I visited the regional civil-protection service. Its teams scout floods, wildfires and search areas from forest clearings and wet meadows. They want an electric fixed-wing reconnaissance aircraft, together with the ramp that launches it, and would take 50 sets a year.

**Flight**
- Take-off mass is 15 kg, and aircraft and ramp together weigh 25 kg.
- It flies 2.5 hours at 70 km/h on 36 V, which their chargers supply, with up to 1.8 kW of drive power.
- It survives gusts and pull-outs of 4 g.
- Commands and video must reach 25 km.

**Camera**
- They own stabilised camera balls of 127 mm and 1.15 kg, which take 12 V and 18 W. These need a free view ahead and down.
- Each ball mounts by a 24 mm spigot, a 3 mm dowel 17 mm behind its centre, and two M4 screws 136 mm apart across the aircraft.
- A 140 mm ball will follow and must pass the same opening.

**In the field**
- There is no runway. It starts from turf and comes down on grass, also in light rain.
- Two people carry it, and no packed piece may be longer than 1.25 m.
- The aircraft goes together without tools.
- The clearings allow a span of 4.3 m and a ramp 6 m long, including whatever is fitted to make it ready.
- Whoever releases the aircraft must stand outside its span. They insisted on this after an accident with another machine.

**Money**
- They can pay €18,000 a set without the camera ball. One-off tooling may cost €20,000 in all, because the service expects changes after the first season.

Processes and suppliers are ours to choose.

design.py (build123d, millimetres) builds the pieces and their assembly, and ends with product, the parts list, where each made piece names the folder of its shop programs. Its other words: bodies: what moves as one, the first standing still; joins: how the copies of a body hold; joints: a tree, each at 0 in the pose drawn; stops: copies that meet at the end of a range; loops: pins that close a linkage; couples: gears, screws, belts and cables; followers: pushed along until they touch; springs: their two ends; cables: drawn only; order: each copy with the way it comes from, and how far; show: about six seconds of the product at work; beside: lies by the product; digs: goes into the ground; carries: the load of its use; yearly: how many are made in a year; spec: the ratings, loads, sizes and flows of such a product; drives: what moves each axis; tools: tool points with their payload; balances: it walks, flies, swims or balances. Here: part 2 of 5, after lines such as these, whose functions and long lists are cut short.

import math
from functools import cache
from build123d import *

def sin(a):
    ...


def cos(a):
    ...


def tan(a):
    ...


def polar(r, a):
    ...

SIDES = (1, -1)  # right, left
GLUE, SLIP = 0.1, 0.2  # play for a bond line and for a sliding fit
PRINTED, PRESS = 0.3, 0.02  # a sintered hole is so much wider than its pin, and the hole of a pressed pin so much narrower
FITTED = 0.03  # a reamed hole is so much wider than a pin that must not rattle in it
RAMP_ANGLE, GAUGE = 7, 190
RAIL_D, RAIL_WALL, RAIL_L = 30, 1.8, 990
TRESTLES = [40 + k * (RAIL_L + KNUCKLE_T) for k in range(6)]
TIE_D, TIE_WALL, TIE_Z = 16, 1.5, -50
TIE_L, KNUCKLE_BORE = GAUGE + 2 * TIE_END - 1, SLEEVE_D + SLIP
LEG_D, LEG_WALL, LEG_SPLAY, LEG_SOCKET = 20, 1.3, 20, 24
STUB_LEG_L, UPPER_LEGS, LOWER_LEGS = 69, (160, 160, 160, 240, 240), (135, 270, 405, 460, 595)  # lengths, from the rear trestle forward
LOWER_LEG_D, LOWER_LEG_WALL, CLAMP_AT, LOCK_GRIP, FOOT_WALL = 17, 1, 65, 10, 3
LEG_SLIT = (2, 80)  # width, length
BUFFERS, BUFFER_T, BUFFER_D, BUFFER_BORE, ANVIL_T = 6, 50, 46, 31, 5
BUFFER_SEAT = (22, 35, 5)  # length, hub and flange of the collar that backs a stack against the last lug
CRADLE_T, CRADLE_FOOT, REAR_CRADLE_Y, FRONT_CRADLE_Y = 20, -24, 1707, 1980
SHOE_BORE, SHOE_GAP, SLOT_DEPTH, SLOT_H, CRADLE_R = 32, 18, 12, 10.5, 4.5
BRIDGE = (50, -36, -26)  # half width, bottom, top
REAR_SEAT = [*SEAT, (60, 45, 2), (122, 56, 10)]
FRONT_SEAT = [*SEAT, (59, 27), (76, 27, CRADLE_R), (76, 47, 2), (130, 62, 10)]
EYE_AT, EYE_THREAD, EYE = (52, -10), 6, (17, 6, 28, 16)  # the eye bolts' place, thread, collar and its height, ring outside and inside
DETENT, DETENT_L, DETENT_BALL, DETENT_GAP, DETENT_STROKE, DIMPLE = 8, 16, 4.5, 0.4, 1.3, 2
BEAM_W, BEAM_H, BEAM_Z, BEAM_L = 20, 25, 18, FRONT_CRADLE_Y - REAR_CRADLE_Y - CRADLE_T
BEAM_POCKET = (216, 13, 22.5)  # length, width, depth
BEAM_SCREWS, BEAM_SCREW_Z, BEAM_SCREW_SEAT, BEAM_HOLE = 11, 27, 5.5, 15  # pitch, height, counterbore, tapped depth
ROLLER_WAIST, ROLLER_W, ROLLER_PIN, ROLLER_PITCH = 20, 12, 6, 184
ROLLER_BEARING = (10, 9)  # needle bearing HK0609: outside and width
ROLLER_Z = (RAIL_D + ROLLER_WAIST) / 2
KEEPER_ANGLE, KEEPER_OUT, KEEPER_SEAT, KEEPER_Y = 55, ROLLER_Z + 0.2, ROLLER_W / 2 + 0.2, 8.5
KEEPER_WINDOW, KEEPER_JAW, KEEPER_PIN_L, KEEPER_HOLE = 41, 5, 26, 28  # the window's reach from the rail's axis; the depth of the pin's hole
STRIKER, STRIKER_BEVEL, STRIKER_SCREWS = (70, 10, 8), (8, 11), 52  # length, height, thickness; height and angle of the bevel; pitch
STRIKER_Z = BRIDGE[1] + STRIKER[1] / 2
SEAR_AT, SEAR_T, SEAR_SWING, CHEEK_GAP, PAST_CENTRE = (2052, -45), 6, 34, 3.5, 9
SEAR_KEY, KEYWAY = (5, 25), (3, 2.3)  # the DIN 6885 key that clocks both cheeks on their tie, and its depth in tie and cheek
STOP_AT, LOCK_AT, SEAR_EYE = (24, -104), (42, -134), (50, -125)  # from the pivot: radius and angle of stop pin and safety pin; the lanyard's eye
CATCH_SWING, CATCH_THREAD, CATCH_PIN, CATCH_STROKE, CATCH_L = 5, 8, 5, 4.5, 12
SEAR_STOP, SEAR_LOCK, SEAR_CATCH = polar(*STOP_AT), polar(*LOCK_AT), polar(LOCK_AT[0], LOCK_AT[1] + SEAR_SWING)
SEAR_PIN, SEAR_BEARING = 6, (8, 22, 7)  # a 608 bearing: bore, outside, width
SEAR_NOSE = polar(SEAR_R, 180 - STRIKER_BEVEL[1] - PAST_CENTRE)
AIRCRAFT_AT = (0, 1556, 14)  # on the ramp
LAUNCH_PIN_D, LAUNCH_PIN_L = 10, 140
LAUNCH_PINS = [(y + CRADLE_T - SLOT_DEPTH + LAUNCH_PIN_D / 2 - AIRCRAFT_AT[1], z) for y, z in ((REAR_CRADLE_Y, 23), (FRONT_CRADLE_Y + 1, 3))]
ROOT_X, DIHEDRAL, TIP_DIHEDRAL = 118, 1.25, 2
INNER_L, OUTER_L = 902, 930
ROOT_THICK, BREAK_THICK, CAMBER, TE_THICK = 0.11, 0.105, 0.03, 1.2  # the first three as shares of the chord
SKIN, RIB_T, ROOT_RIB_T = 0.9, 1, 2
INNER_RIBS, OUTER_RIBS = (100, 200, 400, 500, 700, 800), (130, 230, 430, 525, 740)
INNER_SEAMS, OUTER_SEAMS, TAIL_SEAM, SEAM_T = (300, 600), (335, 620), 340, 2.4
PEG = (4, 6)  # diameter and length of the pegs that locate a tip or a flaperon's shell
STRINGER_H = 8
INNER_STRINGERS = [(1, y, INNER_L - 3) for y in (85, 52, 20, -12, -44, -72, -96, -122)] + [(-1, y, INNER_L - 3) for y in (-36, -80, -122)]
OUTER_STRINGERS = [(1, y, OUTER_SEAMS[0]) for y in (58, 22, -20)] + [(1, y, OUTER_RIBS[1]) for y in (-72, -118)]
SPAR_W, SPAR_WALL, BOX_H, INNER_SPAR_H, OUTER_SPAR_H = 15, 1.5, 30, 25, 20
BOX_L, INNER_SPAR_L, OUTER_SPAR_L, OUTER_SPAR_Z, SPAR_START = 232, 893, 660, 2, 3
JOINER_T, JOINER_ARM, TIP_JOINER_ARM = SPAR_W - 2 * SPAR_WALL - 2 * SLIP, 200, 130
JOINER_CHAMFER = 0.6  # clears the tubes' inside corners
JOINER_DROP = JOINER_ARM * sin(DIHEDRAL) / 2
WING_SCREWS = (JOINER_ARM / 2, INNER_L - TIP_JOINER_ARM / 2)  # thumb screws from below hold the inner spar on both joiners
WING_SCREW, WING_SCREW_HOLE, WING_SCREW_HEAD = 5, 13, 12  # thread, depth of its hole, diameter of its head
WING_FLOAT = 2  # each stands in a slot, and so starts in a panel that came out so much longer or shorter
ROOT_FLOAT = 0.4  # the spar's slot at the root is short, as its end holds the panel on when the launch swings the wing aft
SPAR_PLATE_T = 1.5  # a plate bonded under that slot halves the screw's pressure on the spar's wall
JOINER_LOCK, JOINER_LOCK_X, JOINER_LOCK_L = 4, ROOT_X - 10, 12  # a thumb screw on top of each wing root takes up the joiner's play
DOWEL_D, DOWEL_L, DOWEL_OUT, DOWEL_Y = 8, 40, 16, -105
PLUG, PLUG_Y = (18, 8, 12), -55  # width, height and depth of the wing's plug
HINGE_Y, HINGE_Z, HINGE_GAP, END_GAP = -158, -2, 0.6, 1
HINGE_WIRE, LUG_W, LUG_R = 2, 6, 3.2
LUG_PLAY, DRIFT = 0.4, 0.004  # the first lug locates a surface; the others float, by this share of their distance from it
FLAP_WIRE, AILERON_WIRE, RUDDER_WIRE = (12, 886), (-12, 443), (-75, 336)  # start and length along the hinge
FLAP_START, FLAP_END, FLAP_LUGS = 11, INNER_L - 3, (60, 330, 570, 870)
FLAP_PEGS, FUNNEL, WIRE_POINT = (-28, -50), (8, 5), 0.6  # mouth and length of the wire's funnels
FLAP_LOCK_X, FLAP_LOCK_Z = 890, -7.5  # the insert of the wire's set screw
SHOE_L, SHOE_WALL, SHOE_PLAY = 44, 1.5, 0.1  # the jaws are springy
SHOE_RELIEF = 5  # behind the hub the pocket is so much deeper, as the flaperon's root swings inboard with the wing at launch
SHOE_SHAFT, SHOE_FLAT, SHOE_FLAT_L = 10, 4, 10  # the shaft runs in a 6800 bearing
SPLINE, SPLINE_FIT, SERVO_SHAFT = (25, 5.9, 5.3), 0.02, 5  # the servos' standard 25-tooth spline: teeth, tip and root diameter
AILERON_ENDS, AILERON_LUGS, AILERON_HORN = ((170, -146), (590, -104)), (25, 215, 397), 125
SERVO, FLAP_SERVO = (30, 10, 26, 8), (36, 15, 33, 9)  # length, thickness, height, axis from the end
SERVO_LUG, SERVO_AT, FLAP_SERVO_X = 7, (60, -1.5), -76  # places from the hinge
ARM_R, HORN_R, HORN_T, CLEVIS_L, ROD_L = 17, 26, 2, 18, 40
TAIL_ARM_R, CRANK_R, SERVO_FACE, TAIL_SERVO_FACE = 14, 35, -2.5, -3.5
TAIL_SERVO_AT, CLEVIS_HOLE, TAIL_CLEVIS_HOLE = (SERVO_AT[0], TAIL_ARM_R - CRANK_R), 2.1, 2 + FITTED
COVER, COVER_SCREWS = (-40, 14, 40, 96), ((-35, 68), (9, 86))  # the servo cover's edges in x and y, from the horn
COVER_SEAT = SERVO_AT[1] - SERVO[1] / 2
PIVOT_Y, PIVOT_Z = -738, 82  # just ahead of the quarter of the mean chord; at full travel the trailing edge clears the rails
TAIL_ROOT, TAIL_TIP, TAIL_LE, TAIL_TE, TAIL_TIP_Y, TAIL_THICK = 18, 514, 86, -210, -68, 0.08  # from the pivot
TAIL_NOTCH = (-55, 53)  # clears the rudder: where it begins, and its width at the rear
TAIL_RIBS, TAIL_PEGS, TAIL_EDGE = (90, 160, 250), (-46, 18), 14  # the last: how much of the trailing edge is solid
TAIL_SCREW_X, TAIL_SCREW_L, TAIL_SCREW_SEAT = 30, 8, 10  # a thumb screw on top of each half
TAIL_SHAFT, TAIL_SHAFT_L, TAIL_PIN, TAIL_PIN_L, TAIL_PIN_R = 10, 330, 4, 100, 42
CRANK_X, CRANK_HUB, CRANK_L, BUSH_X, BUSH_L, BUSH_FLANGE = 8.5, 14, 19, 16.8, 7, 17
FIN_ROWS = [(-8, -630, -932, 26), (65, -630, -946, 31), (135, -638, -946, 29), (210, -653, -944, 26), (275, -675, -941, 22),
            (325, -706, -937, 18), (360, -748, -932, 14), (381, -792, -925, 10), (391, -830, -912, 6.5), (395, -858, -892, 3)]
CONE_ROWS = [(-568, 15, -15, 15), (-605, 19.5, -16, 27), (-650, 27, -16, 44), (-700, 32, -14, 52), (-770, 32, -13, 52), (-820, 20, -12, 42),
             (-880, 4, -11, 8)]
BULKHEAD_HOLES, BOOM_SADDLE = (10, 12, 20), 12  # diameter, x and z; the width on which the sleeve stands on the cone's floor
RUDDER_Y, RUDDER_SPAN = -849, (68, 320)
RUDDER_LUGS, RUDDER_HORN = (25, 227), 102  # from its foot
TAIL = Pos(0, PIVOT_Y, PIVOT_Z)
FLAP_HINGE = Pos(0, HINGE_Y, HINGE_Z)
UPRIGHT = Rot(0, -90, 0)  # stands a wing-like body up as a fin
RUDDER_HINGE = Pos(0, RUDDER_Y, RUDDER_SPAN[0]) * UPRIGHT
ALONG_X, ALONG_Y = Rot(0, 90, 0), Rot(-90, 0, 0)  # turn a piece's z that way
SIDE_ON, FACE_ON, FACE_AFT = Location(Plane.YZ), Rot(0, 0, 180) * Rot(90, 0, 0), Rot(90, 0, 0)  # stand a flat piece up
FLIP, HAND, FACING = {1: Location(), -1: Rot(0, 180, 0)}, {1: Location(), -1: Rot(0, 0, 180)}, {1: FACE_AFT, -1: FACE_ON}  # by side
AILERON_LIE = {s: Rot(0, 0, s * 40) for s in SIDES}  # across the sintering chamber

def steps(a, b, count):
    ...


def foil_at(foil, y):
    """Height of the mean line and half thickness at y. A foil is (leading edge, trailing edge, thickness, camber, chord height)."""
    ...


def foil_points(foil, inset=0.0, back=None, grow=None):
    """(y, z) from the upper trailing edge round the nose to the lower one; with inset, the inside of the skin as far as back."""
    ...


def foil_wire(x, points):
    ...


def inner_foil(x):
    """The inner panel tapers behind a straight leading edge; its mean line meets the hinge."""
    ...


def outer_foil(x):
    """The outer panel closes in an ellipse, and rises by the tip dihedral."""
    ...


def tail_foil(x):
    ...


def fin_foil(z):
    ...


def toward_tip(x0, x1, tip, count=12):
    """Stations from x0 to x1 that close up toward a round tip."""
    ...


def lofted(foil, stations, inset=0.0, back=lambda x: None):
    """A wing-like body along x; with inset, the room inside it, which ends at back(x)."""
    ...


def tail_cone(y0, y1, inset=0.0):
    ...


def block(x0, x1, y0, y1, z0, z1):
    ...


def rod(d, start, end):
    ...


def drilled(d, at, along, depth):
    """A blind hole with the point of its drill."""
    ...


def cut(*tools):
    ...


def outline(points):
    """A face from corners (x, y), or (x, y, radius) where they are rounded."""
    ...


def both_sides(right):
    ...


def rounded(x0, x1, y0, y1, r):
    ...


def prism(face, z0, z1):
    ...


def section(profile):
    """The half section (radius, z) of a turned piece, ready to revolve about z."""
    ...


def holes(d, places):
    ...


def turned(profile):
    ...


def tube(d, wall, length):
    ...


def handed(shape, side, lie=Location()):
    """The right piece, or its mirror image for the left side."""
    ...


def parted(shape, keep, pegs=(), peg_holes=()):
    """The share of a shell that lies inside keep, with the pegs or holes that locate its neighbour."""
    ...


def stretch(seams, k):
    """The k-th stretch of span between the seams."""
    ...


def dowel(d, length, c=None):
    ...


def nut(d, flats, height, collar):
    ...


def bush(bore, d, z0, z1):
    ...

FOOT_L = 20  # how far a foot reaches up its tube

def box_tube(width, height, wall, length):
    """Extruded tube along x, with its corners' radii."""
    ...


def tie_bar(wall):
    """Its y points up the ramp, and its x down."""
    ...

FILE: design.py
def make_tie():
    return tie_bar(TIE_WALL)


def make_rear_tie():
    """Solid, as it holds the winch."""
    return tie_bar(0)


def make_sear_key():
    """Lies along z, with its back at x = 0."""
    width, length = SEAR_KEY
    with BuildPart() as part:
        with BuildSketch(Plane.YZ):
            SlotOverall(length, width, rotation=90)
        extrude(amount=width)
    return part.part


KEY_SEAT = Pos(TIE_D / 2 - KEYWAY[0], 0, TIE_L / 2)


def make_sear_tie():
    """Solid, as it holds the sear against both cords. Its keyway lies underneath, where they bend it least."""
    with BuildPart() as part:
        add(tie_bar(0))
        cut(KEY_SEAT * make_sear_key())
    return part.part


def make_stub_leg():
    return tube(LEG_D, LEG_WALL, STUB_LEG_L)


@cache
def upper_leg(length):
    """Slit at its lower end, so that the clamp and the lock close it on the lower leg."""
    width, run = LEG_SLIT
    with BuildPart() as part:
        add(tube(LEG_D, LEG_WALL, length))
        with BuildSketch(Plane.YZ):
            with Locations((0, length)):
                SlotOverall(2 * run, width, rotation=90)
        extrude(amount=LEG_D, mode=Mode.SUBTRACT)
    return part.part


def make_short_upper_leg():
    return upper_leg(UPPER_LEGS[0])


def make_long_upper_leg():
    return upper_leg(UPPER_LEGS[-1])


def make_lower_leg(k):
    return tube(LOWER_LEG_D, LOWER_LEG_WALL, LOWER_LEGS[k])


def leg_collar(bore, length):
    with BuildPart() as part:
        with BuildSketch():
            Circle(LEG_D / 2 + 2.5)
            add(rounded(LEG_D / 2, LEG_D / 2 + 8, -5, 5, 1.5))
            add(rounded(-4, LEG_D / 2 + 8, LEG_D / 2 + 1.5, LEG_D / 2 + 4.5, 1.2))
            add(rounded(LEG_D / 2 + 3, LEG_D / 2 + 7, 0, LEG_D / 2 + 3, 0.5))
            Circle(bore / 2, mode=Mode.SUBTRACT)
        extrude(amount=length)
        cut(rod(LEG_D, (0, 0, 0), (0, 0, LOCK_GRIP)), block(0, LEG_D / 2 + 2, -1, 1, 0, length))
    return part.part


def make_leg_clamp():
    return leg_collar(LEG_D, 14)


def make_leg_lock():
    """Grips the upper leg's end with one half, and the lower leg with the other."""
    return leg_collar(LOWER_LEG_D, 2 * LOCK_GRIP)


@cache
def foot(d):
    """Stretched over its tube by three per cent."""
    r, bore = d / 2 + FOOT_WALL, 0.97 * d / 2
    with BuildPart() as part:
        with BuildSketch(Plane.XZ):
            with BuildLine():
                Polyline((0, r), (0, 0), (bore, 0), (bore, -FOOT_L), (r - 1.5, -FOOT_L), (r, 0))
                RadiusArc((r, 0), (0, r), -r)
            make_face()
        revolve(axis=Axis.Z)
    return part.part


def under_rail(out, up):
    """Sideways and up from a rail's axis: so far out toward a keeper roller, and so far above that roller's middle plane."""
    return out * sin(KEEPER_ANGLE) + up * cos(KEEPER_ANGLE), up * sin(KEEPER_ANGLE) - out * cos(KEEPER_ANGLE)


JAW_FACE = -KEEPER_SEAT - KEEPER_JAW


def cradle_outline(seat, front):
    """A bridge, two ears, and under each ear a shoe that hooks round its rail. The front ones have a window for a keeper on each side of it."""
    (half, bottom, _), edge, rail = BRIDGE, seat[-1][0], GAUGE / 2
    if front:
        reach = KEEPER_WINDOW + KEEPER_JAW + 0.5
        (toe, low), (heel, high), ridge = under_rail(reach, JAW_FACE), under_rail(reach, KEEPER_SEAT + 3), JAW_FACE / sin(KEEPER_ANGLE)
        foot = [(rail + (bottom - ridge) * tan(KEEPER_ANGLE), bottom, 3), (rail, ridge), (rail + toe, low, 3), (rail + heel, high, 6), (edge, 4, 20)]
    else:
        foot = [(half, bottom, 4), (half + CRADLE_FOOT - bottom, CRADLE_FOOT, CRADLE_R), (edge, CRADLE_FOOT, 4)]
    with BuildSketch() as sketch:
        add(outline(both_sides(foot + seat[::-1])))
        holes(SHOE_BORE, [(s * rail, 0) for s in SIDES])
        with Locations(*((s * rail, 0) for s in SIDES)):
            Rectangle(SHOE_GAP, -2 * CRADLE_FOOT, align=(Align.CENTER, Align.MAX), mode=Mode.SUBTRACT)
            for t in SIDES * front:
                add(Rot(0, 0, t * KEEPER_ANGLE) * rounded(-KEEPER_SEAT, KEEPER_SEAT, -KEEPER_WINDOW, 0, CRADLE_R), mode=Mode.SUBTRACT)
    return sketch.face()


STRIKER_HOLES = [(s * STRIKER_SCREWS / 2, STRIKER_Z) for s in SIDES]
BEAM_HOLES = [(s * GAUGE / 2 + t * BEAM_SCREWS / 2, BEAM_SCREW_Z) for s in SIDES for t in SIDES]
EYE_HOLES = [(s * EYE_AT[0], EYE_AT[1]) for s in SIDES]
SLOT_HALF, PINS_Z = LAUNCH_PIN_L / 2 + 1 + CRADLE_R, [z + AIRCRAFT_AT[2] for y, z in LAUNCH_PINS]
# In a cradle's own frame: the plungers' axis and the end of their thread, and the mouth and direction of each keeper's hole
DETENT_AT, DETENT_END = (PINS_Z[0], CRADLE_T - SLOT_DEPTH + LAUNCH_PIN_D / 2), LAUNCH_PIN_L / 2 + DETENT_L + 4
KEEPER_HOLES = [((s * GAUGE / 2 + t * x, z, KEEPER_Y), (t * cos(KEEPER_ANGLE), sin(KEEPER_ANGLE), 0)) for s in SIDES for t in SIDES
                for x, z in [under_rail(KEEPER_OUT, JAW_FACE)]]


def pin_slot(front):
    """Open to the front, for the aircraft's launch pin. The rear one is open above too; the front one has a lip."""
    floor = PINS_Z[front] - LAUNCH_PIN_D / 2
    return rounded(-SLOT_HALF, SLOT_HALF, floor, floor + (SLOT_H if front else 20), 3.5)


def cradle(seat, front):
    with BuildPart() as part:
        extrude(cradle_outline(seat, front), CRADLE_T)
        cut(prism(pin_slot(front), CRADLE_T - SLOT_DEPTH, CRADLE_T))
        with Locations(*((x, y, CRADLE_T) for x, y in BEAM_HOLES)):
            CounterBoreHole(2.75, 4.75, BEAM_SCREW_SEAT) if front else Hole(2.75)
        with Locations(*((x, y, CRADLE_T) for x, y in EYE_HOLES)):
            Hole(EYE_THREAD / 2)
        if front:
            with Locations(*((x, y, CRADLE_T) for x, y in STRIKER_HOLES)):
                Hole(2.75)
            cut(*(drilled(ROLLER_PIN - PRESS, mouth, along, KEEPER_HOLE) for mouth, along in KEEPER_HOLES))
        else:
            edge = seat[-1][0]
            cut(*(drilled(DETENT + 1, (s * edge, *DETENT_AT), (-s, 0, 0), edge - DETENT_END) for s in SIDES))
            cut(*(rod(DETENT, (s * edge, *DETENT_AT), (s * (SLOT_HALF - 1), *DETENT_AT)) for s in SIDES))
    return part.part


def make_rear_cradle():
    return cradle(REAR_SEAT, False)


def make_front_cradle():
    return cradle(FRONT_SEAT, True)


# The ball lies in the launch pin's dimple, with its centre so far behind the plunger's face.
DETENT_SUNK = DETENT_BALL / 2 / sin(45) - DIMPLE - DETENT_GAP + 0.02


def make_detent():
    r, bore, deep = DETENT / 2, DETENT_BALL / 2 + 0.03, DETENT_SUNK + DETENT_STROKE + DETENT_BALL / 2
    with BuildPart() as part:
        revolve(section([(bore, 0), (r - 0.8, 0), (r, 0.8), (r, DETENT_L), (0, DETENT_L), (0, deep), (bore, deep)]), Axis.Z)
        with BuildSketch(Plane.XY.offset(DETENT_L)):
            RegularPolygon(2, 6, major_radius=False)
        extrude(amount=-4, mode=Mode.SUBTRACT)
    return part.part


def make_detent_ball():
    with BuildPart() as part:
        Sphere(DETENT_BALL / 2)
    return part.part


def beam_pocket():
    length, width, _ = BEAM_POCKET
    return rounded(-length / 2, length / 2, -width / 2, width / 2, CRADLE_R)


def make_beam():
    """Joins the cradles over a rail. Its pocket, at +z, faces the rail and hides two rollers."""
    with BuildPart() as part:
        Box(BEAM_L, BEAM_W, BEAM_H, align=(Align.CENTER, Align.CENTER, Align.MAX))
        extrude(beam_pocket(), -BEAM_POCKET[2], mode=Mode.SUBTRACT)
        for s in SIDES:
            cut(rod(ROLLER_PIN - PRESS, (s * ROLLER_PITCH / 2, -BEAM_W, BEAM_Z - ROLLER_Z), (s * ROLLER_PITCH / 2, BEAM_W, BEAM_Z - ROLLER_Z)))
            cut(*(drilled(5, (s * BEAM_L / 2, t * BEAM_SCREWS / 2, BEAM_Z - BEAM_SCREW_Z), (-s, 0, 0), BEAM_HOLE) for t in SIDES))
    return part.part


ROLLER_R, ROLLER_BORE = RAIL_D / 2 + 0.5, ROLLER_BEARING[0] - 0.05
ROLLER_D = ROLLER_WAIST + 2 * (ROLLER_R - math.sqrt(ROLLER_R ** 2 - ROLLER_W ** 2 / 4))


def make_roller():
    bore = ROLLER_BORE / 2
    with BuildPart() as part:
        with BuildSketch(Plane.XZ):
            with BuildLine():
                Polyline((ROLLER_D / 2, ROLLER_W), (bore, ROLLER_W), (bore, 0), (ROLLER_D / 2, 0))
                ThreePointArc((ROLLER_D / 2, 0), (ROLLER_WAIST / 2, ROLLER_W / 2), (ROLLER_D / 2, ROLLER_W))
            make_face()
        revolve(axis=Axis.Z)
    return part.part


def needle_bearing(pin, size):
    return bush(pin + 0.04, size[0], -size[1] / 2, size[1] / 2)


def make_buffer():
    return bush(BUFFER_BORE, BUFFER_D, 0, BUFFER_T)


def make_anvil():
    """Slides on the rail, and spreads the cradle's blow over the whole face of the first ring."""
    return bush(BUFFER_BORE, BUFFER_D, 0, ANVIL_T)


def buffer_seat_profile():
    (length, hub, flange), b = BUFFER_SEAT, RAIL_D / 2 + GLUE
    return [(b + 0.5, 0), (BUFFER_D / 2, 0), (BUFFER_D / 2, flange), (hub / 2, flange), (hub / 2, length), (b, length), (b, 0.5)]


def make_buffer_seat():
    return turned(buffer_seat_profile())


BEVEL_EDGE = STRIKER[2] - STRIKER_BEVEL[0] * tan(STRIKER_BEVEL[1])


def striker_face():
    return rounded(-STRIKER[0] / 2, STRIKER[0] / 2, BRIDGE[1], BRIDGE[1] + STRIKER[1], 2)


def make_striker():
    """A hardened bar on the front cradle's bridge. The sear's bearings roll on its ground bevel."""
    length, _, thick = STRIKER
    with BuildPart() as part:
        extrude(striker_face(), thick)
        extrude(Plane.YZ * outline([(BRIDGE[1], BEVEL_EDGE), (BRIDGE[1] + STRIKER_BEVEL[0], thick), (BRIDGE[1], thick)]), length, both=True,
                mode=Mode.SUBTRACT)
        cut(*(rod(5, (x, y, 0), (x, y, thick)) for x, y in STRIKER_HOLES))
    return part.part


SEAR_BORE, AXLE_BORE, SEAR_PLAY = SEAR_PIN + 0.15, SEAR_BEARING[0] + GLUE, 0.6  # the axle is set in retaining compound
EYE_HOLE = (7, 11)  # countersunk from both sides, so that it doesn't chafe the lanyard


def arc_slot(radius, start, swing, width):
    """A slot about the pivot."""
    return SlotArc(Edge.make_three_point_arc(*(polar(radius, start + swing * k / 2) for k in range(3))), width, mode=Mode.SUBTRACT)


def make_sear():
    """Its nose carries the two bearings that prop the striker; its tail takes the lanyard, and weighs it toward its stop."""
    (y, z), (eye_y, eye_z), width = SEAR_NOSE, SEAR_EYE, SEAR_PIN + SEAR_PLAY
    short = math.degrees(SEAR_PLAY / 2 / STOP_AT[0])
    with BuildPart() as part:
        with BuildSketch():
            add(outline([(y - 8, z + 11, 8), (y - 8, -30, 12), (-20, -52, 20), (eye_y - 6, eye_z - 6), (eye_y + 6, eye_z + 6), (-3, -50, 20), (8.5, 4.5, 6)]))
            with Locations(SEAR_EYE):
                Circle(18)
            holes(SEAR_BORE, [(0, 0)])
            holes(AXLE_BORE, [SEAR_NOSE])
            arc_slot(STOP_AT[0], STOP_AT[1] - short, 2 * short - SEAR_SWING, width)
            arc_slot(*LOCK_AT, CATCH_SWING, width)
        extrude(amount=SEAR_T)
        with Locations(Pos(*SEAR_EYE, SEAR_T), Pos(*SEAR_EYE, 0) * FLIP[-1]):
            CounterSinkHole(EYE_HOLE[0] / 2, EYE_HOLE[1] / 2, counter_sink_angle=90)
    return part.part


CHEEK_TIE, CHEEK_BORE, CHEEK_FACE = (TRESTLES[2] - SEAR_AT[0], TIE_Z - SEAR_AT[1]), TIE_D + 0.05, CHEEK_GAP + SEAR_T


def cheek_outline():
    """Under the carriage's bridges, and cut back round the way of the sear's bearings."""
    top, front = BRIDGE[1] - 1 - SEAR_AT[1], CHEEK_TIE[0] + 14
    return outline([(-9, top, 6), (-20, -17, 8), (-38, -25, 6), (-38, -38, 6), (-12, -52, 8), (2, -49, 8), (front, -19, 8), (front, top, 8)])


def make_cheek():
    """Holds the sear's pins on the third trestle's tie. The left one's tapped hole takes the catch."""
    with BuildPart() as part:
        with BuildSketch():
            add(cheek_outline())
            holes(CHEEK_BORE, [CHEEK_TIE])
            with Locations(CHEEK_TIE):
                Rectangle(SEAR_KEY[0], TIE_D / 2 + KEYWAY[1], align=(Align.CENTER, Align.MAX), mode=Mode.SUBTRACT)
            holes(SEAR_PIN - PRESS, [(0, 0), SEAR_STOP])
            holes(SEAR_PIN + SLIP, [SEAR_LOCK])
            holes(CATCH_THREAD, [SEAR_CATCH])
        extrude(amount=SEAR_T)
    return part.part


def make_catch():
    """The plunger's body; its hexagon seats on the cheek at z = 0."""
    with BuildPart() as part:
        add(bush(CATCH_PIN + 0.1, CATCH_THREAD, -SEAR_T, CATCH_L))
        add(nut(CATCH_THREAD, 10, 4, 4))
    return part.part


def make_catch_pin():
    """Its tip rests on the sear's side."""
    r, tip, knob = CATCH_PIN / 2, SEAR_T / 2 - CHEEK_FACE, CATCH_L + CATCH_STROKE
    return turned([(0, tip), (r - 0.3, tip), (r, tip + 0.3), (r, knob), (6, knob), (6, knob + 4), (10, knob + 7), (10, knob + 10), (0, knob + 11)])


def make_safety_pin():
    with BuildPart() as part:
        revolve(section([(0, -26), (2.4, -26), (3, -25), (3, 0), (5, 0), (5, 6), (0, 6)]), Axis.Z)
        with Locations(Pos(0, 0, 13) * Rot(90, 0, 0)):
            Torus(8.5, 1)
    return part.part


# ---------------------------------------------------------------- control surfaces and their linkage
# A hinge frame has x along the hinge, y forward and z up. A surface is rows of (x, nose radius, trailing edge y, z).

def surface_wire(x, r, y, z, inset=0.0):
    """A round nose about the hinge, and two straight flanks to the trailing edge."""
    lean, reach = math.degrees(math.atan2(-z, -y)), math.hypot(y, z)
    slope = math.degrees(math.asin((r - TE_THICK / 2) / reach))
    half = max(TE_THICK / 2, TE_THICK / 2 - inset)
    reach -= max(inset, 0) / sin(slope)
    r -= inset
    place = lambda u, v: Vector(x, u * cos(lean) - v * sin(lean), u * sin(lean) + v * cos(lean))
    top, low = (place(-r * sin(slope), s * r * cos(slope)) for s in SIDES)
    ends = [low, place(-reach, -half), place(-reach, half), top]
    return Wire([Edge.make_three_point_arc(top, place(r, 0), low), *(Edge.make_line(a, b) for a, b in zip(ends, ends[1:]))])


def surface_body(row, x0, x1, inset=0.0, count=1):
    return Solid.make_loft([surface_wire(x, *row(x), inset) for x in steps(x0, x1, count)])


def notch_half(lugs, x):
    return LUG_W / 2 + LUG_PLAY + DRIFT * (x - lugs[0])


def control_surface(row, x0, x1, lugs, down, solid=(), count=1):
    """A hollow surface, with a bulkhead and a notch at each hinge lug, and a way for the hinge wire."""
    webs = [block(x - half, x + half, -LUG_R - 3, 20, -20, 20) for x in lugs for half in [notch_half(lugs, x) + 1.6]]
    webs += [block(x - half, x + half, -reach, 20, -20, 20) for x, half, reach in solid]
    with BuildSketch(Plane.YZ) as notch:
        for a in (down, (down - 25) / 2, -25):
            with Locations(Rot(0, 0, -a) * Pos(10, 0)):
                SlotCenterToCenter(20, 2 * LUG_R + 1)
    with BuildPart() as part:
        add(surface_body(row, x0, x1, count=count))
        cut(surface_body(row, x0 + 1.2, x1 - 1.2, SKIN, count).cut(*webs))
        for x in lugs:
            extrude(Pos(x, 0, 0) * notch.sketch, notch_half(lugs, x), both=True, mode=Mode.SUBTRACT)
        cut(rod(HINGE_WIRE + PRINTED, (x0 - 1, 0, 0), (x1 + 1, 0, 0)))
        for x in (x0, x1, *(x for x, _, reach in solid if reach > 50)):  # ways out for the powder
            cut(rod(4, (x - 4, -row(x)[0] - 6, 0), (x + 4, -row(x)[0] - 6, 0)))
    return part.part


def cove(row, x0, x1, below=32):
    """The room that a surface takes out of its wing: a cone round its nose, and all behind the upper and the lower lip."""
    r0, r1 = (row(x)[0] + HINGE_GAP for x in (x0, x1))
    behind = lambda lip: outline([(x0, -200), (x1, -200), (x1, r1 * sin(lip)), (x0, r0 * sin(lip))])
    nose = Solid.make_cone(r0, r1, x1 - x0, Plane((x0, 0, 0), x_dir=(0, -1, 0), z_dir=(1, 0, 0)))
    return nose.fuse(prism(behind(32), -1, 40), prism(behind(below), -40, -1)).clean()


def funnel(x, mouth, length):
    """Leads a hinge wire that comes from +x into its hole."""
    return Solid.make_cone(mouth / 2, HINGE_WIRE / 2, length, Plane((x, 0, 0), x_dir=(0, 1, 0), z_dir=(-1, 0, 0)))


def hinge_lugs(row, places):
    eye = lambda x: rod(2 * LUG_R, (x - LUG_W / 2, 0, 0), (x + LUG_W / 2, 0, 0))
    return [block(x - LUG_W / 2, x + LUG_W / 2, 0, row(x)[0] + HINGE_GAP + 0.6, -LUG_R + 0.2, LUG_R - 0.2).fuse(eye(x)) for x in places]


HORN_TANG = (-21, -6, 1)  # back, front and top, from the hinge


def horn_slot(x):
    return block(x - HORN_T / 2 - GLUE, x + HORN_T / 2 + GLUE, HORN_TANG[0] - GLUE, HORN_TANG[1] + GLUE, -20, HORN_TANG[2])


def make_horn():
    back, front, top = HORN_TANG
    with BuildPart() as part:
        with BuildSketch():
            add(outline([(back, top), (back, -12), (-3.5, -HORN_R - 3, 3), (3, -HORN_R - 3, 2.5), (3, -HORN_R + 5, 3), (front, -12), (front, top)]))
            holes(CLEVIS_HOLE, [(0, -HORN_R)])
        extrude(amount=HORN_T)
    return part.part


def servo_lugs(size, face):
    length, _, height, axis = size
    return [(face - height / 2, y) for y in (-axis - SERVO_LUG / 2, length - axis + SERVO_LUG / 2)]


def servo_case(size, face):
    """A flat wing servo with two lugs. Its output turns about x and leaves the case at face."""
    length, thick, height, axis = size
    with BuildPart() as part:
        add(block(face - height, face, -axis, length - axis, -thick / 2, thick / 2))
        fillet(part.edges().filter_by(Axis.X), 1.5)
        with BuildSketch():
            add(rounded(face - height / 2 - 4, face - height / 2 + 4, -axis - SERVO_LUG, length - axis + SERVO_LUG, 2))
            holes(2.4, servo_lugs(size, face))
        extrude(amount=1, both=True)
        cut(rod(SERVO_SHAFT + 0.1, (face - 6, 0, 0), (face, 0, 0)))
    return part.part


def make_servo_case():
    return servo_case(SERVO, SERVO_FACE)


def servo_arm(radius, face, hole):
    with BuildPart() as part:
        with BuildSketch(Plane.YZ):
            add(outline([(-4, 0), (-2.6, -radius - 2.6, 2.2), (2.6, -radius - 2.6, 2.2), (4, 0)]))
            Circle(4.2)
            holes(hole, [(0, -radius)])
        extrude(amount=HORN_T / 2, both=True)
        add(rod(SERVO_SHAFT, (face - 6, 0, 0), (0, 0, 0)))
    return part.part


def make_servo_arm():
    return servo_arm(ARM_R, SERVO_FACE, CLEVIS_HOLE)


def make_tail_servo_case():
    return servo_case(FLAP_SERVO, TAIL_SERVO_FACE)


def make_tail_servo_arm():
    return servo_arm(TAIL_ARM_R, TAIL_SERVO_FACE, TAIL_CLEVIS_HOLE)


def make_flap_servo_case():
    return servo_case(FLAP_SERVO, 0)


def spline_corners(play=0.0):
    """Tips and roots of the spline's teeth; one tip points to -x."""
    teeth, *diameters = SPLINE
    return [(-r * cos(180 * k / teeth), r * sin(180 * k / teeth)) for k in range(2 * teeth) for r in [(diameters[k % 2] + play) / 2]]


def make_flap_servo_output():
    with BuildPart() as part:
        add([rod(SERVO_SHAFT, (-6, 0, 0), (1, 0, 0)), rod(SERVO_SHAFT + 4, (0.2, 0, 0), (1, 0, 0))])
        add(ALONG_X * prism(outline(spline_corners()), 1, 5))
    return part.part


def make_clevis():
    """Its pin lies along x at the origin; the rod screws in along y."""
    with BuildPart() as part:
        with BuildSketch(Plane.YZ):
            with Locations((5, 0)):
                SlotCenterToCenter(10, 5)
        extrude(amount=3, both=True)
        add(rod(4.8, (0, 10, 0), (0, CLEVIS_L, 0)))
        cut(block(-HORN_T / 2 - 0.1, HORN_T / 2 + 0.1, -3, 10, -3, 3), rod(2, (-3, 0, 0), (3, 0, 0)), rod(3, (0, 9, 0), (0, CLEVIS_L, 0)))
    return part.part


def threaded_rod(d, length):
    return turned([(0, -length), (0.38 * d, -length), (d / 2, 0.12 * d - length), (d / 2, 0), (0, 0)])


def make_push_rod():
    return threaded_rod(3, ROD_L)

def servo_bay():
    """For a servo under a flush cover: the frame and posts inside the skin, and what is cut out of them."""
    x0, x1, y0, y1 = COVER
    frame = [block(x0 - 2, x1 + 2, y0 - 2, y1 + 2, -30, COVER_SEAT + 1.5), *(rod(7, (x, y, COVER_SEAT), (x, y, 30)) for x, y in COVER_SCREWS)]
    posts = [rod(7, (x, y, -31), (x, y, 30)) for x, y in COVER_SCREWS]
    webs = [block(x - (3.5 if x > 0 else 9), x + (9 if x > 0 else 3.5), y - 2, y + 2, -31, 30) for x, y in COVER_SCREWS]
    opening = prism(rounded(x0 + 2, x1 - 2, y0 + 2, y1 - 2, 2), -30, COVER_SEAT + 2).cut(*posts, *webs)
    rebate = prism(rounded(x0 - 0.25, x1 + 0.25, y0 - 0.25, y1 + 0.25, 4), -30, COVER_SEAT)
    return frame, [opening, rebate, *(rod(1.8, (x, y, COVER_SEAT - 1), (x, y, COVER_SEAT + 7)) for x, y in COVER_SCREWS)]


SERVO_SCREWS = [(x, y + SERVO_AT[0]) for x, y in servo_lugs(SERVO, SERVO_FACE)]
COVER_GRIP = 1.2


def servo_cover(skin):
    """The piece of skin under a servo, with two bosses for it and a slot for its arm."""
    with BuildPart() as part:
        add(skin)
        add(prism(rounded(*COVER, 4), -30, COVER_SEAT), mode=Mode.INTERSECT)
        add([rod(5.6, (x, y, COVER_SEAT - 0.5), (x, y, SERVO_AT[1] - 1)) for x, y in SERVO_SCREWS])
        cut(*(rod(1.8, (x, y, COVER_SEAT - 1.2), (x, y, 0)) for x, y in SERVO_SCREWS))
        cut(prism(rounded(-3.8, 3.8, COVER[2] + 3, SERVO_AT[0] + 18, 2), -30, 0))
        cut(*(rod(2.4, (x, y, -30), (x, y, 0)) for x, y in COVER_SCREWS))
        cut(*(rod(4.8, (x, y, -30), (x, y, COVER_SEAT - COVER_GRIP)) for x, y in COVER_SCREWS))
    return part.part


# ---------------------------------------------------------------- wing

def flap_row(x):
    foil = inner_foil(x)
    return foil_at(foil, HINGE_Y)[1] - 0.4, foil[1] - HINGE_Y, foil[4] - HINGE_Z


def rear_web(x):
    return HINGE_Y + flap_row(x)[0] + HINGE_GAP + 1


def outer_back(x):
    le, te = outer_foil(x)[:2]
    return te + 0.13 * (le - te)


AILERON_AXIS = [Vector(x, y, foil_at(outer_foil(x), y)[0]) for x, y in AILERON_ENDS]
AILERON_L = (AILERON_AXIS[1] - AILERON_AXIS[0]).length


def aileron_hinge(side):
    a, b = (Vector(side * p.X, p.Y, p.Z) for p in AILERON_AXIS)
    along = (b - a).normalized() * side
    return Location(Plane(a, x_dir=along, z_dir=along.cross(Vector(0, 1, 0))))


AILERON_HINGE = {s: aileron_hinge(s) for s in SIDES}


def aileron_row(x):
    plane = Plane(AILERON_HINGE[1])
    edge = plane.from_local_coords((x, 0, 0))
    for _ in range(5):
        foil = outer_foil(edge.X)
        local = plane.to_local_coords(Vector(edge.X, foil[1], foil[4]))
        edge = plane.from_local_coords((x, local.Y, local.Z))
    ends = [foil_at(outer_foil(p.X), p.Y)[1] for p in AILERON_AXIS]
    return ends[0] + (ends[1] - ends[0]) * x / AILERON_L - 0.4, local.Y, local.Z


def rib(foil, x, spans, thick=RIB_T):
    """A web across the room at x, with an oval hole over each span of y: for lightness, powder and leads."""
    with BuildSketch(Plane.YZ.offset(x - thick / 2)) as web:
        with Locations(((foil[0] + foil[1]) / 2, foil[4])):
            Rectangle(420, 120)
        for y0, y1 in spans:
            mid, half = foil_at(foil, (y0 + y1) / 2)
            with Locations(((y0 + y1) / 2, mid)):
                Ellipse((y1 - y0) / 2, max(half - 5, 2.5), mode=Mode.SUBTRACT)
    return Solid.extrude(web.sketch.face(), (thick, 0, 0))


def stringer(foil, skin, y, end):
    """Stands on the inside of the upper (1) or the lower (-1) skin, from the root rib outward."""
    def foot(x):
        mid, half = foil_at(foil(x), y)
        return x, mid + skin * (half - SKIN - STRINGER_H)
    start = ROOT_RIB_T + 1
    return Solid.extrude(Plane.XZ.offset(-y - SKIN / 2) * outline([foot(start), foot(end), (end, skin * 60), (start, skin * 60)]), (0, -SKIN, 0))


def spar_room(x0, x1, height, more):
    return block(x0, x1, -SPAR_W / 2 - more, SPAR_W / 2 + more, -height / 2 - more, height / 2 + more)


def dowel_seat(foil):
    """Inside a panel's root: a post for the dowel, and its hole."""
    mid = foil_at(foil, DOWEL_Y)[0]
    return block(ROOT_RIB_T + GLUE, 28, DOWEL_Y - 6, DOWEL_Y + 6, -30, 30), rod(DOWEL_D + PRINTED, (0, DOWEL_Y, mid),
                                                                                (DOWEL_L - DOWEL_OUT, DOWEL_Y, mid))


def wing_slot(x, width, play=WING_FLOAT):
    with BuildSketch() as slot, Locations((x, 0)):
        SlotCenterToCenter(2 * play, width)
    return slot.face()


@cache
def inner_panel():
    post, seat = dowel_seat(inner_foil(0))
    spans, mid = ((18, 92), (-125, -18)), foil_at(inner_foil(INNER_L), DOWEL_Y)[0]
    with BuildPart() as room:
        add(lofted(inner_foil, (-1, INNER_L + 1), SKIN, rear_web))
        cut(*(rib(inner_foil(x), x, spans) for x in INNER_RIBS), *(rib(inner_foil(x), x, spans, SEAM_T) for x in INNER_SEAMS))
        cut(*(stringer(inner_foil, *row) for row in INNER_STRINGERS))
        cut(*(spar_room(x - 6, x + 6, INNER_SPAR_H, 1.1) for x in INNER_RIBS + INNER_SEAMS))
        cut(*(block(x - 8.5 - WING_FLOAT, x + 8.5 + WING_FLOAT, -SPAR_W / 2 - 1.1, SPAR_W / 2 + 1.1, -30, 2 - INNER_SPAR_H / 2) for x in WING_SCREWS))
        cut(post, *(block(x - 6, x + 6, -SPAR_W / 2 - 1.1, SPAR_W / 2 + 1.1, -30, 30) for x in (9, INNER_L - 9)))
        cut(block(INNER_L - 19, INNER_L - ROOT_RIB_T - GLUE, DOWEL_Y - 6, DOWEL_Y + 6, -30, 30))
    with BuildPart() as panel:
        add(lofted(inner_foil, (0, INNER_L)))
        cut(room.part)
        cut(FLAP_HINGE * cove(flap_row, -1, INNER_L + 1, 45))
        add([FLAP_HINGE * lug for lug in hinge_lugs(flap_row, FLAP_LUGS)])
        cut(*(FLAP_HINGE * funnel(x + LUG_W / 2, 4.4, 1.2) for x in FLAP_LUGS))
        cut(FLAP_HINGE * rod(HINGE_WIRE + PRINTED, (0, 0, 0), (INNER_L, 0, 0)), spar_room(-1, INNER_L + 1, INNER_SPAR_H, 0.15), seat)
        cut(rod(DOWEL_D + PRINTED, (INNER_L - 20, DOWEL_Y, mid), (INNER_L, DOWEL_Y, mid)))
        cut(*(prism(wing_slot(x, WING_SCREW_HEAD + 1), -30, 0) for x in WING_SCREWS))
    return panel.part


OUTER_SPAR = Pos(0, 0, OUTER_SPAR_Z) * Rot(0, -TIP_DIHEDRAL, 0)
AILERON_BAY = AILERON_HINGE[1] * Pos(AILERON_HORN, 0, 0)


@cache
def outer_skin():
    return lofted(outer_foil, toward_tip(0, OUTER_L, OUTER_L + 2))


@cache
def outer_panel():
    post, seat = dowel_seat(outer_foil(0))
    frame, bay = servo_bay()
    hinge, web = AILERON_HINGE[1], aileron_row(0)[0] + HINGE_GAP + 1
    spans = lambda x: ((16, outer_foil(x)[0] - 24), (-85 + x / 20, -16))
    with BuildPart() as room:
        add(lofted(outer_foil, toward_tip(-1, OUTER_L - 45, OUTER_L + 2, 10), SKIN, outer_back))
        cut(hinge * prism(outline([(-14, web), (AILERON_L + 14, aileron_row(AILERON_L)[0] + HINGE_GAP + 1), (AILERON_L + 14, -120), (-14, -120)]),
                          -40, 40))
        cut(*(rib(outer_foil(x), x, spans(x)) for x in OUTER_RIBS), *(rib(outer_foil(x), x, spans(x), SEAM_T) for x in OUTER_SEAMS))
        cut(*(stringer(outer_foil, *row) for row in OUTER_STRINGERS))
        cut(*(OUTER_SPAR * spar_room(x - 6, x + 6, OUTER_SPAR_H, 1.1) for x in OUTER_RIBS[:-1] + OUTER_SEAMS))
        cut(post, block(3, 15, -SPAR_W / 2 - 1.1, SPAR_W / 2 + 1.1, -30, 30))
        cut(*(AILERON_BAY * f for f in frame))
    with BuildPart() as panel:
        add(outer_skin())
        cut(room.part)
        cut(hinge * cove(aileron_row, 0, AILERON_L))
        add([hinge * lug for lug in hinge_lugs(aileron_row, AILERON_LUGS)])
        cut(hinge * rod(HINGE_WIRE + PRINTED, (-60, 0, 0), (sum(AILERON_WIRE) + 1, 0, 0)), hinge * rod(4, (-180, 0, 0), (-20, 0, 0)))
        cut(OUTER_SPAR * spar_room(-1, OUTER_SPAR_L + 4, OUTER_SPAR_H, 0.15), seat)
        cut(*(AILERON_BAY * b for b in bay))
    return panel.part


def flap_pegs(x, play=0.0):
    _, back, drop = flap_row(x)
    return [rod(PEG[0] + play, (x - 1, y, drop * y / back), (x + PEG[1], y, drop * y / back)) for y in FLAP_PEGS]


@cache
def flaperon():
    """Its wire passes the plain bulkheads freely, and a funnel leads it into each hinge. A set screw holds the wire at the outer end."""
    bulkheads = [(x, SEAM_T / 2, 200) for x in INNER_SEAMS] + [(x, RIB_T / 2, 200) for x in (SHOE_L, *INNER_RIBS[1::2])]
    mouths = [x + notch_half(FLAP_LUGS, x) + 1.6 + FUNNEL[1] for x in FLAP_LUGS[:-1]]
    noses = [(x - FUNNEL[1] / 2 - 0.5, FUNNEL[1] / 2 + 0.5, LUG_R + 3) for x in mouths]
    noses.append(((FLAP_LUGS[-1] + INNER_L) / 2, (INNER_L - FLAP_LUGS[-1]) / 2, LUG_R + 3))
    with BuildPart() as part:
        add(control_surface(flap_row, FLAP_START, FLAP_END, FLAP_LUGS, 45, bulkheads + noses))
        cut(*(funnel(x, *FUNNEL) for x in mouths), *(rod(FUNNEL[0], (x - 2, 0, 0), (x + 2, 0, 0)) for x, _, _ in bulkheads))
        cut(rod(4, (FLAP_LOCK_X, 0, -20), (FLAP_LOCK_X, 0, FLAP_LOCK_Z + 5)), rod(3.3, (FLAP_LOCK_X, 0, -20), (FLAP_LOCK_X, 0, 0.5)))
    return part.part


@cache
def flaperon_part(k):
    return parted(flaperon(), stretch(INNER_SEAMS, k), flap_pegs(INNER_SEAMS[k]) if k < 2 else (), flap_pegs(INNER_SEAMS[k - 1], PRINTED) if k else ())


@cache
def wing_part(whole, seams, k):
    return parted(whole(), stretch(seams, k))


def make_inner_shell(k, side):
    """The three shells of a panel are threaded on its spar, and bonded rib to rib."""
    return handed(wing_part(inner_panel, INNER_SEAMS, k), side)


def make_outer_shell(k, side):
    return handed(wing_part(outer_panel, OUTER_SEAMS, k), side)


def make_flaperon(k, side):
    return handed(flaperon_part(k), side)


@cache
def aileron():
    with BuildPart() as part:
        add(control_surface(aileron_row, END_GAP, AILERON_L - END_GAP, AILERON_LUGS, 25, [(AILERON_HORN, 3, 24), (280, 0.5, 200)], 4))
        cut(horn_slot(AILERON_HORN))
    return part.part


def make_aileron(side):
    return handed(aileron(), side, AILERON_LIE[side])


@cache
def aileron_cover():
    return servo_cover(AILERON_BAY.inverse() * outer_skin())


def make_aileron_cover(side):
    return handed(aileron_cover(), side)


@cache
def shoe():
    """Turns with the servo's shaft, and takes the flaperon's root between two jaws."""
    r, te = flap_row(0)[:2]
    plan = outline([(0.5, -4), (SHOE_L, -4, 3), (FLAP_START + 7, te + 2, 2), (0.5, te + 2)])
    with BuildPart() as part:
        add(surface_body(flap_row, 0.5, SHOE_L + 1, -SHOE_WALL - SHOE_PLAY))
        add(prism(plan, -30, 30), mode=Mode.INTERSECT)
        add(rod(2 * r - 1, (0.5, 0, 0), (FLAP_START - 0.4, 0, 0)))
        cut(surface_body(flap_row, FLAP_START - 0.4 - SHOE_RELIEF, SHOE_L + 2, -SHOE_PLAY).cut(block(0, FLAP_START - 0.4, -r, 30, -30, 30)))
        cut(rod(SHOE_SHAFT + PRINTED, (0, 0, 0), (FLAP_START, 0, 0)).cut(block(-1, FLAP_START + 1, -9, 9, SHOE_FLAT + PRINTED / 2, 9)))
    return part.part


def make_shoe(side):
    return handed(shoe(), side)


SHOE_SHAFT_L = FLAP_START - 0.6 - FLAP_SERVO_X - 1
SHOE_BEARING_X = -6


def shoe_shaft_profile():
    r, big, seat = (SHOE_SHAFT + PRESS / 2) / 2, SHOE_SHAFT / 2 + 1, SHOE_BEARING_X - FLAP_SERVO_X - 1
    return [(0, 0), (big - 0.5, 0), (big, 0.5), (big, seat), (r, seat), (r, SHOE_SHAFT_L - 0.5), (r - 0.5, SHOE_SHAFT_L), (0, SHOE_SHAFT_L)]


def make_shoe_shaft():
    with BuildPart() as part:
        revolve(section(shoe_shaft_profile()), Axis.Z)
        cut(drilled(SPLINE[2], (0, 0, 0), (0, 0, 1), 8))
        extrude(outline(spline_corners(SPLINE_FIT)), 5, mode=Mode.SUBTRACT)
        cut(block(-9, -SHOE_FLAT, -9, 9, SHOE_SHAFT_L - SHOE_FLAT_L, SHOE_SHAFT_L))
    return part.part


BOX_HOLES = [BOX_L / 2 + s * JOINER_LOCK_X for s in SIDES]


def make_joiner_box():
    with BuildPart() as part:
        add(box_tube(SPAR_W, BOX_H, SPAR_WALL, BOX_L))
        cut(*(rod(JOINER_LOCK + 1, (x, 0, 0), (x, 0, BOX_H)) for x in BOX_HOLES))
    return part.part


def spar_slots():
    return [wing_slot(x - SPAR_START, WING_SCREW + 0.3, play) for x, play in zip(WING_SCREWS, (ROOT_FLOAT, WING_FLOAT))]


def make_inner_spar():
    with BuildPart() as part:
        add(box_tube(SPAR_W, INNER_SPAR_H, SPAR_WALL, INNER_SPAR_L))
        cut(*(prism(slot, -INNER_SPAR_H, 0) for slot in spar_slots()))
    return part.part


def make_spar_plate():
    """Doubles the inner spar's lower wall at the root screw. It goes in through the shell's slot for that screw's head."""
    with BuildPart() as part:
        add(prism(wing_slot(0, WING_SCREW_HEAD + 1 - 2 * SLIP), 0, SPAR_PLATE_T))
        cut(prism(wing_slot(0, WING_SCREW + 0.3, ROOT_FLOAT), -1, SPAR_PLATE_T + 1))
    return part.part


def make_outer_spar():
    return box_tube(SPAR_W, OUTER_SPAR_H, SPAR_WALL, OUTER_SPAR_L)


def bar_half(height):
    return height / 2 - SPAR_WALL - SLIP


def on_arm(x, y, side=1):
    """A point of an inner panel, in the plane of the joiner."""
    return side * (ROOT_X + x * cos(DIHEDRAL) - y * sin(DIHEDRAL)), x * sin(DIHEDRAL) + y * cos(DIHEDRAL) - JOINER_DROP


def joiner_face():
    """Slides straight through the pod's box; its arms rise by the dihedral inside that same height."""
    deep, h = bar_half(BOX_H), bar_half(INNER_SPAR_H)
    with BuildSketch() as face:
        add(outline(both_sides([(ROOT_X - 8, -deep), (*on_arm(-1, -h), 5), (*on_arm(JOINER_ARM, -h), 4), (*on_arm(JOINER_ARM, h), 4),
                                (*on_arm(-1, h), 5), (ROOT_X - 8, deep)])))
        with GridLocations(70, 1, 3, 1):
            SlotOverall(60, 12, mode=Mode.SUBTRACT)
        for s in SIDES:
            for x, length, width in ((55, 66, 9), (151, 76, 12)):
                with Locations(on_arm(x, 0, s)):
                    SlotOverall(length, width, rotation=s * DIHEDRAL, mode=Mode.SUBTRACT)
    return face.face()


# The tapped holes in the joiners' lower edges: mouth and direction
JOINER_HOLES = [((*on_arm(WING_SCREWS[0], -bar_half(INNER_SPAR_H), s), JOINER_T / 2), (-s * sin(DIHEDRAL), cos(DIHEDRAL), 0)) for s in SIDES]
TIP_JOINER_HOLES = [((WING_SCREWS[1] - INNER_L, -bar_half(INNER_SPAR_H), JOINER_T / 2), (0, 1, 0))]


def joiner(face, screws):
    with BuildPart() as part:
        extrude(face, JOINER_T)
        chamfer([edge for side in part.faces().filter_by(Plane.XY) for edge in side.outer_wire().edges()], JOINER_CHAMFER)
        cut(*(drilled(WING_SCREW, mouth, along, WING_SCREW_HOLE) for mouth, along in screws))
    return part.part


def make_joiner():
    return joiner(joiner_face(), JOINER_HOLES)


def tip_joiner_face():
    arm = lambda x, y: (x * cos(TIP_DIHEDRAL) - y * sin(TIP_DIHEDRAL), OUTER_SPAR_Z + x * sin(TIP_DIHEDRAL) + y * cos(TIP_DIHEDRAL))
    deep, h = bar_half(INNER_SPAR_H), bar_half(OUTER_SPAR_H) + GLUE
    with BuildSketch() as face:
        add(outline([(-TIP_JOINER_ARM, -deep, 4), (-8, -deep), (*arm(-1, -h), 5), (*arm(TIP_JOINER_ARM, -h), 4), (*arm(TIP_JOINER_ARM, h), 4),
                     arm(-1, h), (-TIP_JOINER_ARM, deep, 4)]))
        with Locations((-33, 0), (-97, 0)):
            SlotOverall(44, 13, mode=Mode.SUBTRACT)
        with Locations(arm(38, 0), arm(96, 0)):
            SlotOverall(50, 9, rotation=TIP_DIHEDRAL, mode=Mode.SUBTRACT)
    return face.face()


def make_tip_joiner():
    return joiner(tip_joiner_face(), TIP_JOINER_HOLES)


def closing_rib(foil, back, window=(0, 2 * bar_half(INNER_SPAR_H) + 0.6)):
    """Closes a panel's end; window is the middle and the height of the joiner's way through it."""
    with BuildPart() as part:
        with BuildSketch():
            add(Face(SIDE_ON.inverse() * foil_wire(0, foil_points(foil, SKIN + 0.18, back + 0.2))))
            add(rounded(-JOINER_T / 2 - 0.4, JOINER_T / 2 + 0.4, window[0] - window[1] / 2, window[0] + window[1] / 2, 0.3), mode=Mode.SUBTRACT)
            holes(DOWEL_D + PRINTED, [(DOWEL_Y, foil_at(foil, DOWEL_Y)[0])])
            with Locations((PLUG_Y, foil_at(foil, PLUG_Y)[0])):
                Rectangle(PLUG[0] + 2 * GLUE, PLUG[1] + 2 * GLUE, mode=Mode.SUBTRACT)
        extrude(amount=ROOT_RIB_T, dir=(0, 0, 1))
    return part.part


def make_root_rib():
    return closing_rib(inner_foil(0), rear_web(0))


def make_end_rib():
    return closing_rib(inner_foil(INNER_L), rear_web(INNER_L - ROOT_RIB_T))


def make_outer_rib():
    return closing_rib(outer_foil(0), outer_back(ROOT_RIB_T), (0.4, 2 * bar_half(INNER_SPAR_H) + 1.4))


def make_plug():
    w, h, depth = PLUG
    with BuildPart() as part:
        add(block(0, depth, -w / 2, w / 2, -h / 2, h / 2))
        add(block(-6, 0, -w / 2 + 2, w / 2 - 2, -h / 2 + 1.5, h / 2 - 1.5))
        chamfer(part.faces().sort_by(Axis.X)[0].edges(), 0.8)
    return part.part


def make_socket():
    w, h, depth = PLUG
    with BuildPart() as part:
        add(block(-depth, 0, -w / 2, w / 2, -h / 2, h / 2))
        cut(block(-6.5, 0, -w / 2 + 1.8, w / 2 - 1.8, -h / 2 + 1.3, h / 2 - 1.3))
    return part.part


def make_flaperon_wire():
    return dowel(HINGE_WIRE, FLAP_WIRE[1], WIRE_POINT)


def make_aileron_wire():
    return tube(HINGE_WIRE, 0, AILERON_WIRE[1])


def make_rudder_wire():
    return tube(HINGE_WIRE, 0, RUDDER_WIRE[1])


# ---------------------------------------------------------------- tail

# The holes for the drive pin and the mouths of those for the shaft are reamed, so that the tailplane has little backlash.
DRIVE_PIN_HOLE, DRIVE_PIN_DEPTH, SHAFT_HOLE, SHAFT_SEAT = TAIL_PIN + FITTED, TAIL_PIN_L / 2 + 1.5, TAIL_SHAFT + FITTED, 60


@cache
def tail_half():
    """One half of the all-moving tailplane. Its section is symmetric, so it serves on both sides."""
    back = lambda x: tail_foil(x)[1] + TAIL_EDGE
    notch = lambda more: prism(outline([(0, TAIL_NOTCH[0] + more), (TAIL_NOTCH[1] + more, TAIL_TE - 10), (0, TAIL_TE - 10)]), -30, 30)
    with BuildPart() as room:
        add(lofted(tail_foil, toward_tip(TAIL_ROOT + 1.5, TAIL_TIP - 30, TAIL_TIP + 2, 8), SKIN, back))
        cut(notch(2.5), *(rib(tail_foil(x), x, ((-132 + x / 12, -52), (12, tail_foil(x)[0] - 16))) for x in TAIL_RIBS))
        cut(rib(tail_foil(TAIL_SEAM), TAIL_SEAM, ((-104, -54), (-38, -6)), SEAM_T))
        cut(rod(TAIL_SHAFT + 2.4, (0, 0, 0), (TAIL_SHAFT_L / 2 + 3, 0, 0)), block(0, TAIL_SEAM, -0.45, 0.45, -30, 30))
        cut(rod(TAIL_PIN + 3, (0, -TAIL_PIN_R, 0), (DRIVE_PIN_DEPTH + 3, -TAIL_PIN_R, 0)),
            block(0, TAIL_PIN_L / 2, -TAIL_PIN_R - 0.5, -TAIL_PIN_R + 0.5, -30, 30))
        cut(rod(12, (TAIL_SCREW_X, 0, -30), (TAIL_SCREW_X, 0, 30)))
    with BuildPart() as part:
        add(lofted(tail_foil, toward_tip(TAIL_ROOT, TAIL_TIP, TAIL_TIP + 2)))
        cut(room.part)
        cut(notch(0), rod(SHAFT_HOLE, (0, 0, 0), (SHAFT_SEAT, 0, 0)), rod(TAIL_SHAFT + PRINTED, (SHAFT_SEAT, 0, 0), (TAIL_SHAFT_L / 2 + 1, 0, 0)),
            drilled(DRIVE_PIN_HOLE, (0, -TAIL_PIN_R, 0), (1, 0, 0), DRIVE_PIN_DEPTH))
        cut(rod(4, (TAIL_SCREW_X, 0, -30), (TAIL_SCREW_X, 0, 30)),
            *(rod(9, (TAIL_SCREW_X, 0, s * TAIL_SCREW_SEAT), (TAIL_SCREW_X, 0, s * 30)) for s in SIDES))
        cut(*(rod(8, (0, y, 0), (TAIL_ROOT + 3, y, 0)) for y in (36, -75)))  # for the powder
    return part.part


def tail_pegs(play=0.0):
    return [rod(PEG[0] + play, (TAIL_SEAM - 1, y, 0), (TAIL_SEAM + PEG[1], y, 0)) for y in TAIL_PEGS]


def make_tailplane():
    return parted(tail_half(), stretch([TAIL_SEAM], 0), pegs=tail_pegs())


def make_tailplane_tip():
    return parted(tail_half(), stretch([TAIL_SEAM], 1), peg_holes=tail_pegs(PRINTED))


def rudder_row(x):
    ends = [foil_at(fin_foil(z), RUDDER_Y)[1] for z in RUDDER_SPAN]
    return ends[0] + (ends[1] - ends[0]) * x / RUDDER_L - 0.4, fin_foil(RUDDER_SPAN[0] + x)[1] - RUDDER_Y, 0


RUDDER_L, FIN_SEAM = RUDDER_SPAN[1] - RUDDER_SPAN[0], RUDDER_SPAN[1]
RUDDER_BAY = RUDDER_HINGE * Pos(RUDDER_HORN, 0, 0)
ELEVATOR_BAY = TAIL * Pos(CRANK_X, 0, 0) * Rot(-90, 0, 0)
ELEVATOR_SERVO = Pos(CRANK_X, PIVOT_Y + TAIL_SERVO_AT[1], PIVOT_Z - TAIL_SERVO_AT[0])
ELEVATOR_SCREWS = [(x + CRANK_X, y + PIVOT_Y + TAIL_SERVO_AT[1]) for x, y in servo_lugs(FLAP_SERVO, TAIL_SERVO_FACE)]
PAN_GRIP = 1.5


@cache
def fin_skin():
    return UPRIGHT * lofted(fin_foil, toward_tip(FIN_ROWS[0][0], FIN_ROWS[-1][0], FIN_ROWS[-1][0] + 5, 16))


@cache
def cone_skin():
    return tail_cone(CONE_ROWS[0][0], CONE_ROWS[-1][0])


def fin_bulkhead(y, low, high):
    """A web across cone and fin, with two ways out for the powder."""
    d, x, z = BULKHEAD_HOLES
    return block(-40, 40, y - RIB_T, y, low, high).cut(*pair(rod(d, (x, y - RIB_T - 1, z), (x, y + 1, z))))
